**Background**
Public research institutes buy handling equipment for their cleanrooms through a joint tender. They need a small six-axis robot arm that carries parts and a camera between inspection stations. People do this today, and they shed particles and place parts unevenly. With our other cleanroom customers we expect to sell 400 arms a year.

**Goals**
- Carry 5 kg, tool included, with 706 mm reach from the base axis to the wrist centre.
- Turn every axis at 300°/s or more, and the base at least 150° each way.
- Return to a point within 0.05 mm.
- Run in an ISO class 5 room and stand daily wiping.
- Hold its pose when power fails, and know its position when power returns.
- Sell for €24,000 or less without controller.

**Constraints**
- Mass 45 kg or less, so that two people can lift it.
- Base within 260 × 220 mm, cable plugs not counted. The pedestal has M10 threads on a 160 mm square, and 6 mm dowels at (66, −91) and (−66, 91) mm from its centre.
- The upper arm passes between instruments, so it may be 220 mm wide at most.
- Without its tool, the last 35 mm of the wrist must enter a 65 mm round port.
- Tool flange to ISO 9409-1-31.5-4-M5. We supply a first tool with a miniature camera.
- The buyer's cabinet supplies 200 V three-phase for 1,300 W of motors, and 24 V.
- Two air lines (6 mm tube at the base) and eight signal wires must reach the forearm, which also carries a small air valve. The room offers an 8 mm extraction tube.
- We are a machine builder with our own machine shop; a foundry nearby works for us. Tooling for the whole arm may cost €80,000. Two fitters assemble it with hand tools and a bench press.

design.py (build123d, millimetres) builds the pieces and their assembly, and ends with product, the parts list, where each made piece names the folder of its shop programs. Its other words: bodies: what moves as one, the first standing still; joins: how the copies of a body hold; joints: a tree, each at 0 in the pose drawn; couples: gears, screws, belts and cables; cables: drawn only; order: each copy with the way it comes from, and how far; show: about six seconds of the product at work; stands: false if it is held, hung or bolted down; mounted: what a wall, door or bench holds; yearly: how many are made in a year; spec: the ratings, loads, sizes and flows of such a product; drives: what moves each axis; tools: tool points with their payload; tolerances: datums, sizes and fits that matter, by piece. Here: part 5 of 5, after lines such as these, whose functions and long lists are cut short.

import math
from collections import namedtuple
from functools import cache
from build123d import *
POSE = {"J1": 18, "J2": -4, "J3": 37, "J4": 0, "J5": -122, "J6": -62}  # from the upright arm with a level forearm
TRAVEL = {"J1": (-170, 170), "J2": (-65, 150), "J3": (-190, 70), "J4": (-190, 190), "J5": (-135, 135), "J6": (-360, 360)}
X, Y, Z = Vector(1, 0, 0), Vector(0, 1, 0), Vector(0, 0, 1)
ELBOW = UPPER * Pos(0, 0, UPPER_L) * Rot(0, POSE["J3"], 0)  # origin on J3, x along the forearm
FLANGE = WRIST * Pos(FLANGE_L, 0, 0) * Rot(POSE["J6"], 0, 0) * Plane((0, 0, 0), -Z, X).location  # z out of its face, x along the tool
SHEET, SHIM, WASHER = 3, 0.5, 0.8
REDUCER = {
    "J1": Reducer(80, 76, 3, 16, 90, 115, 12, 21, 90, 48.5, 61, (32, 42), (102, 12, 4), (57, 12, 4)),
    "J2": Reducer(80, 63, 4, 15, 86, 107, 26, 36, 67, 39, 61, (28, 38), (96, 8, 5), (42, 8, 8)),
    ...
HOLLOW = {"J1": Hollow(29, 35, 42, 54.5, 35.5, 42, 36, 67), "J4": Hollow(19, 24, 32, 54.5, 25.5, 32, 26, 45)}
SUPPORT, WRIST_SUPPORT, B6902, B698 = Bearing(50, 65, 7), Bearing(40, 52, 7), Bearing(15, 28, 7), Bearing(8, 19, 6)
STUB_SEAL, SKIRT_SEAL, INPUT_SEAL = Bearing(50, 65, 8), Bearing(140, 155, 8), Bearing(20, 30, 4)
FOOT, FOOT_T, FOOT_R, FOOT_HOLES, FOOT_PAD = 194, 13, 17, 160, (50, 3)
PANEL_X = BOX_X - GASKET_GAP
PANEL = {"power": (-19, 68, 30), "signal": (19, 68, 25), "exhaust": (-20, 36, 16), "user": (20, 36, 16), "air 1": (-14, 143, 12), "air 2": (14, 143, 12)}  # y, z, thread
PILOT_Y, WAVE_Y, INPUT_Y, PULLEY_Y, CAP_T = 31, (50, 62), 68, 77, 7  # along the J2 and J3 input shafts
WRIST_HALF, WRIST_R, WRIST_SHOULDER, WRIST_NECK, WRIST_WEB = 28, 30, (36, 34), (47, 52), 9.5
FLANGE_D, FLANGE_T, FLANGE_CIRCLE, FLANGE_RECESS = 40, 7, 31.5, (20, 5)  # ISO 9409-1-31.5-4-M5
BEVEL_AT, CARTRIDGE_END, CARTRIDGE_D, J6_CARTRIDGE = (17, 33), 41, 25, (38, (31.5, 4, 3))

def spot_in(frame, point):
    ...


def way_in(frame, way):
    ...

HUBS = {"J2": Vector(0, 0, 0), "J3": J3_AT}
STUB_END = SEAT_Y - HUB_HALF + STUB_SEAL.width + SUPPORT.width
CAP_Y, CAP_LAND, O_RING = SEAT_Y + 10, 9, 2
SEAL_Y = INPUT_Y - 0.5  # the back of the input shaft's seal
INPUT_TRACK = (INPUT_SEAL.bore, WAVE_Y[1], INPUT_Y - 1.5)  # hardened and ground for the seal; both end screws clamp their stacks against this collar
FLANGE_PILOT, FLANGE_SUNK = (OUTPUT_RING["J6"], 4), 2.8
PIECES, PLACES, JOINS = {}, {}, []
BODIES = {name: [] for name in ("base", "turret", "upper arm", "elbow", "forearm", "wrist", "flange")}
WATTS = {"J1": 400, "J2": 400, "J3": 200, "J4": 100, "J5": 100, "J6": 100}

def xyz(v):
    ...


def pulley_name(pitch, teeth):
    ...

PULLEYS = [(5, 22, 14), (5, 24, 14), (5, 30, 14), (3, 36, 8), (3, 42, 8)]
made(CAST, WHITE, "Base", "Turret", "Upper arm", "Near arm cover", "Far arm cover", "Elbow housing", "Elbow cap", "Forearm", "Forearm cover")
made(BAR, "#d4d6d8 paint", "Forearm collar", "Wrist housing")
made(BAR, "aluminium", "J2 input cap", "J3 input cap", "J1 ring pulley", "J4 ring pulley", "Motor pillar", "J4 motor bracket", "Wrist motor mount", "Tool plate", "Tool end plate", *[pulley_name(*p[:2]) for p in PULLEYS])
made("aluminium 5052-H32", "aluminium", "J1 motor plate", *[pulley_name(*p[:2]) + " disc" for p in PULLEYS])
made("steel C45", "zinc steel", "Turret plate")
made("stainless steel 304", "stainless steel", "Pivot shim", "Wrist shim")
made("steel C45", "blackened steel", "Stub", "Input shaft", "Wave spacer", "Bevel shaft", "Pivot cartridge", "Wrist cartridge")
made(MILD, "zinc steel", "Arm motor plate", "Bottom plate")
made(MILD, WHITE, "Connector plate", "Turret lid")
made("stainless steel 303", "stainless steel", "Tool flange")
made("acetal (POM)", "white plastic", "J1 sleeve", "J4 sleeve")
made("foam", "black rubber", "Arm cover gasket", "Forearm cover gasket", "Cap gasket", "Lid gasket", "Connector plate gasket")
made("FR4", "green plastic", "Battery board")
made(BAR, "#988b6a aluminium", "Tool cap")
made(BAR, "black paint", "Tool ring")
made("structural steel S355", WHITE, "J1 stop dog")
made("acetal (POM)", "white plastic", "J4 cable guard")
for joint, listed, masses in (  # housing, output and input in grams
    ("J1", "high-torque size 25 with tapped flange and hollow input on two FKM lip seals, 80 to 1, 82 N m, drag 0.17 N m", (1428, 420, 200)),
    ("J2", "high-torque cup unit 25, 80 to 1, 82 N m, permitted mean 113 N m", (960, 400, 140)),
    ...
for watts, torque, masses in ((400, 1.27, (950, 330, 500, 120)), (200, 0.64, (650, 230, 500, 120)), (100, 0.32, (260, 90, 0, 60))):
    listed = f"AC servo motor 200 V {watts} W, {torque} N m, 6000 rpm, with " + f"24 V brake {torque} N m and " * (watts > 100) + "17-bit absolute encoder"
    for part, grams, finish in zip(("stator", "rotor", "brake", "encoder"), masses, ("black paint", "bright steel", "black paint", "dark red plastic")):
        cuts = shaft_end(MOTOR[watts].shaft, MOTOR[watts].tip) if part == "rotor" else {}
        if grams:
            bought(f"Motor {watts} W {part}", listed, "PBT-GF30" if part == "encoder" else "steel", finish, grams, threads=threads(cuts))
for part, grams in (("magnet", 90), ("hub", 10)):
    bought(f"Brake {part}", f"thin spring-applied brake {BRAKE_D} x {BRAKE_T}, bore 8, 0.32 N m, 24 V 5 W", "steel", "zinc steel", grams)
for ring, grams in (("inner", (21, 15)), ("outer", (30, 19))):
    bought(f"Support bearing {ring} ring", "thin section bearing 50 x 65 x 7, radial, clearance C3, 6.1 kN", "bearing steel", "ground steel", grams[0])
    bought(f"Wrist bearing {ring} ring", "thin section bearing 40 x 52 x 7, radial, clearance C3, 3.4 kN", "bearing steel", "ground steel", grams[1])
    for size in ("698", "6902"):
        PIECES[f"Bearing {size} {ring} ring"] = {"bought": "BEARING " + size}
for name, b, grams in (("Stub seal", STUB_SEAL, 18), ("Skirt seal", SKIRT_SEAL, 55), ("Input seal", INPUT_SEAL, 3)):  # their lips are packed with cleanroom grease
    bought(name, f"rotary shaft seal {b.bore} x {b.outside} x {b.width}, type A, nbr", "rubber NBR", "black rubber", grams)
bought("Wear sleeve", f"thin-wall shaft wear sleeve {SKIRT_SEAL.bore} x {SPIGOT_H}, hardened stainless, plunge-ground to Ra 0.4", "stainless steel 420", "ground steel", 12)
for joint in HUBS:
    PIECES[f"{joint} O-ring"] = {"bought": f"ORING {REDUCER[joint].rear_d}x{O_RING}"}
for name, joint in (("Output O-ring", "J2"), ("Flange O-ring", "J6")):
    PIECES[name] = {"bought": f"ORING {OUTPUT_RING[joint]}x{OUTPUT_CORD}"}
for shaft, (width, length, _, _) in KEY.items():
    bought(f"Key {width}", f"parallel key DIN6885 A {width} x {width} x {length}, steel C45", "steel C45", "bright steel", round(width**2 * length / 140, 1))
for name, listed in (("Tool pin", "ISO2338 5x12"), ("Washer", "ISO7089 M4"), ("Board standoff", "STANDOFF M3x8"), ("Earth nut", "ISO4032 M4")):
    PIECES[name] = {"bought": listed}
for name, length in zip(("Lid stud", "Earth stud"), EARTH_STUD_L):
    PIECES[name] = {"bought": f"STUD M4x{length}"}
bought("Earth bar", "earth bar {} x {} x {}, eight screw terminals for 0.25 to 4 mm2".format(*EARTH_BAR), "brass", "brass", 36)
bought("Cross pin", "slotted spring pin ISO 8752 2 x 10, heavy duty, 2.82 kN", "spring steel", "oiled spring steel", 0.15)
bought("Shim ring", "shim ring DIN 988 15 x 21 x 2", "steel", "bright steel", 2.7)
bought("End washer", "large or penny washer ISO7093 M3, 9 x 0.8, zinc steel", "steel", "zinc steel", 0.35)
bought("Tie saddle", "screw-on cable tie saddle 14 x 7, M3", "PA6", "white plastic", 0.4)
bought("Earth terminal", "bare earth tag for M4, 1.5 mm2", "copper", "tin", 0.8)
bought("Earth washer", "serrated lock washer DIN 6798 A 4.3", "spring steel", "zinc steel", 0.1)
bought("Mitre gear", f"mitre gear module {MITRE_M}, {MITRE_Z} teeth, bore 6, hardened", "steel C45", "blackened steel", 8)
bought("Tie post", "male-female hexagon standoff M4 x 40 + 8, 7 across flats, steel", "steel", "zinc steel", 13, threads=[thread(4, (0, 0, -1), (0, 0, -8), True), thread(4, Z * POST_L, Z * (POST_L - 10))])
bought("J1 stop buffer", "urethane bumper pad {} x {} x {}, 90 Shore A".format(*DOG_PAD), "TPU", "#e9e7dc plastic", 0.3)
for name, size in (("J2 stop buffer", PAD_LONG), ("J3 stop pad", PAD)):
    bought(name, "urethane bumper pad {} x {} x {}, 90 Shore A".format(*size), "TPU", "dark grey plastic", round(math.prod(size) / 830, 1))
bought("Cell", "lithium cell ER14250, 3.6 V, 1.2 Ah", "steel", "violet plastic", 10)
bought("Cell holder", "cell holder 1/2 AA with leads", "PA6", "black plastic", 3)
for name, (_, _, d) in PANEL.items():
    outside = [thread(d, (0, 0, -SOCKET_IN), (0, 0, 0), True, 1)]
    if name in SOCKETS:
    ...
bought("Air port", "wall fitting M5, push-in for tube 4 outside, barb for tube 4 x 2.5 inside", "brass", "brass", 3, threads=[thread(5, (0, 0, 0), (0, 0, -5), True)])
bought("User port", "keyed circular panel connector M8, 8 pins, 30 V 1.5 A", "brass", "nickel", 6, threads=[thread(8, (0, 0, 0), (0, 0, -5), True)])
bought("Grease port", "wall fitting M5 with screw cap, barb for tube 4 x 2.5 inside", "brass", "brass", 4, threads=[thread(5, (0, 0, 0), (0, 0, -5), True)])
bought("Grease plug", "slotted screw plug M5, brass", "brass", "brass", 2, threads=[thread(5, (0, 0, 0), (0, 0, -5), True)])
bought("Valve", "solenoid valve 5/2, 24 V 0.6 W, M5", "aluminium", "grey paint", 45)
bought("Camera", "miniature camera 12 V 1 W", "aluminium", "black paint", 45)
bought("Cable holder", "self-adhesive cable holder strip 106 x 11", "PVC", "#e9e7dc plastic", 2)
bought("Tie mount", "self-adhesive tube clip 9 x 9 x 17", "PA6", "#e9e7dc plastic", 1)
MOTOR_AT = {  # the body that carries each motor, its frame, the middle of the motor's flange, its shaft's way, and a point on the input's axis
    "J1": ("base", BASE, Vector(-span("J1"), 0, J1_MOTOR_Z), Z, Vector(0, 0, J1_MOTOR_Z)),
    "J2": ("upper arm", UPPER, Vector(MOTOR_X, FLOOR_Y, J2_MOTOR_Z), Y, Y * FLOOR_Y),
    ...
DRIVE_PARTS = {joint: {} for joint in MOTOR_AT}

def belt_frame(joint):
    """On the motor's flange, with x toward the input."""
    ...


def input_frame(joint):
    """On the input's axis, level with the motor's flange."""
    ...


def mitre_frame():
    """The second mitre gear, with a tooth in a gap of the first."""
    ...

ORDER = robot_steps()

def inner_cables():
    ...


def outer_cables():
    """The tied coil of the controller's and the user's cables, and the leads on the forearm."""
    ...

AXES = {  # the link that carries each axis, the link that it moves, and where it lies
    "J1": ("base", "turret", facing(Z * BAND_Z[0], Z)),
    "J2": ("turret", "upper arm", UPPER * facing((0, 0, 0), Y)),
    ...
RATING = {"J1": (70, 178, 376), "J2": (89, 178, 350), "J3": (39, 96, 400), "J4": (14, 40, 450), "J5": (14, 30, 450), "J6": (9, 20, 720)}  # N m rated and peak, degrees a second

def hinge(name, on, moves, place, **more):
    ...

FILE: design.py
def joints():
    found = [hinge(j, *AXES[j], range=[end - POSE[j] for end in TRAVEL[j]]) for j in AXES]
    for j, (body, *_) in MOTOR_AT.items():
        found += [hinge(j + " rotor", body, j + " rotor", belt_frame(j)), hinge(j + " input", "wrist" if j == "J6" else body, j + " input", input_frame(j))]
    return found + [hinge("J6 drive", "wrist", "J6 drive", mitre_frame())]


def couples():
    found = []
    for j, parts in DRIVE_PARTS.items():
        spin, frame = ("J6 drive", mitre_frame()) if j == "J6" else (j + " input", input_frame(j))
        sense = round(way_in(frame, Z).dot(way_in(AXES[j][2], Z))) * (1 if j == "J2" else -1)  # at J2 the housing turns, not the output
        found.append({"follows": spin, "drive": j, "ratio": sense * REDUCER[j].ratio, "between": [j + " wave generator-1", j + " flexspline-1"], "unit": True})
        if j == "J6":
            found.append({"follows": "J6 input", "drive": spin, "ratio": -1, "between": ["Mitre gear-1", "Mitre gear-2"]})
        found.append({"follows": j + " rotor", "drive": j + " input", "between": [parts["rotor pulley"], parts["input pulley"]], "belt": j + " belt-1"})
    return found


def held(*features):
    """A piece's fits: each is a class, or a length's tolerance, and a point on the face."""
    return {"general": "ISO 2768-mK", "features": [{"at": xyz(at), "size" if isinstance(size, str) else "place": size} for size, at in features]}


def on_round(size, d, z):
    return size, (-d / 2, 0, z)


def tolerances():
    cartridge = on_round("H7", B698.outside, BEVEL_AT[0] + 3)
    found = {
        "Input shaft": held(on_round("js6", B698.bore, PILOT_Y + 3), on_round("js6", B6902.bore, INPUT_Y + 3), on_round("js6", 14, sum(WAVE_Y) / 2), on_round("js6", 14, PULLEY_Y + 5), on_round("h8", INPUT_TRACK[0], WAVE_Y[1] + 2)),
        "Bevel shaft": held(on_round("js6", 6, 9), *[on_round("js6", B698.bore, z + 3) for z in BEVEL_AT]),
        "Pivot cartridge": held(on_round("js6", WRIST_SUPPORT.bore, WRIST_HALF - 3), cartridge),
        "Wrist cartridge": held(on_round("js6", CARTRIDGE_D, BEVEL_AT[1] - 3), cartridge),
        "Stub": held(on_round("js6", SUPPORT.bore, STUB_END - 3)),
        "Turret plate": held(on_round("H7", REDUCER["J1"].out_d, -0.7)),
        "Tool flange": held(on_round("H7", FLANGE_RECESS[0], -2), on_round("h8", FLANGE_D, -3), on_round("js6", FLANGE_PILOT[0], -FLANGE_T - 2)),
    }
    for joint in HUBS:
        found[joint + " input cap"] = held(on_round("H7", REDUCER[joint].rear_d, 2.5), on_round("H7", INPUT_SEAL.outside, SEAL_Y - CAP_Y - 2), on_round("H7", B6902.outside, INPUT_Y - CAP_Y + 3))
    for joint, h in HOLLOW.items():
        found[joint + " ring pulley"] = held(on_round("H7", h.end_d, 1))
    return found | {pulley_name(pitch, teeth): held(on_round("H7", bore, 5)) for pitch, teeth, bore in PULLEYS}


product = {
    "name": "Six-axis cleanroom robot arm, 706 mm reach",
    "yearly": 400,
    "pieces": PIECES,
    "bodies": BODIES,
    "joins": JOINS,
    "joints": joints(),
    "couples": couples(),
    "drives": [{"joint": j, "by": DRIVE_PARTS[j]["motor"], "rated": rated, "peak": peak, "speed": speed, "brake": True} | ({"with": "J5"} if j == "J6" else {}) for j, (rated, peak, speed) in RATING.items()],
    "tools": [{"on": "Tool flange-1", "at": xyz(FLANGE.position), "payload_kg": 5}],
    # The controller's cabinet holds the drivers, the brake relays and the two-channel stop circuit; a stop cuts motor power, and the brakes close.
    # 200 V three-phase, one driver a motor, by the power socket and each motor's power line: J1 and J2 2.8 A (9.3 peak), J3 1.6 A (5.8), J4 to J6 0.9 A (2.8).
    # The power lines have thin 300 V ETFE cores: phases and earth of 0.5 mm2 for J1 to J3 and 0.3 mm2 for J4 to J6, and a brake pair of 0.2 mm2.
    # 24 V, 1.6 A from the brake relays, by two more cores of the same lines: the brakes of three motors, and three thin brakes by a lead from their motors' plugs.
    # The power socket has one core on each pin: nine phases and the incoming earth on its ten 10 A pins, nine phases and twelve brake cores on 21 of its 22 small ones.
    # 5 V, 0.9 A and serial data, by the signal socket and each motor's encoder cable: six encoders.
    # 3.6 V, 0.2 mA from the cell, through the battery board to the encoder cables' backup cores.
    # 24 V, 1 A from the user's outputs, by the user socket and cable to the port on the forearm: the valve.
    # Earth runs in 1.5 mm2 from the power socket to its stud, on which the earth bar lies. The bar has a terminal each for the base's strap, the turret's wire and the six motors'
    # earth cores; these earth the links that carry the motors. The cast covers are earthed by their clamped lands, and the turret's lid by a wire to its stud.
    # The camera's lead and the tubes from the valve's outlets are the user's and are left off, and the first air line ends in the open
    "cables": inner_cables() + outer_cables(),
    "order": ORDER,
    "show": [
        {"move": {"J1": -70, "J2": 35, "J3": -25, "J5": 115, "J6": 60}, "seconds": 1.4},
        {"move": {"J2": 48, "J3": -20, "J5": 180, "J6": 150}, "seconds": 1},
        {"move": {"J2": 25, "J3": -35, "J4": 40, "J5": 160}, "seconds": 0.8},
        {"move": {"J1": 110, "J4": -60, "J6": -30}, "seconds": 1.5},
        {"move": {"J2": 48, "J3": -20, "J4": 0, "J5": 180}, "seconds": 0.9},
        {"move": {"J1": 0, "J2": 0, "J3": 0, "J5": 0, "J6": 0}, "seconds": 1.4},
    ],
    "stands": False,
    "mounted": ["Base-1"],
    "tolerances": tolerances(),
    "spec": {
        "grams": 36600,
        "volts": 200,
        "watts": sum(WATTS.values()),
        "flows": [{"of": "air", "bar": 0.01, "in": xyz(spot_in(ELBOW, (-60, 0, 20))), "out": [PANEL_X - SHEET - 10, *PANEL["exhaust"][:2]], "bore": 8}],  # drawn out of the hollow links; the user's air runs in its own two tubes
        "mates": [["Base-1", f"holes {FOOT_HOLES}"], ["Tool flange-1", f"PCD {FLANGE_CIRCLE}"]],
    },
}
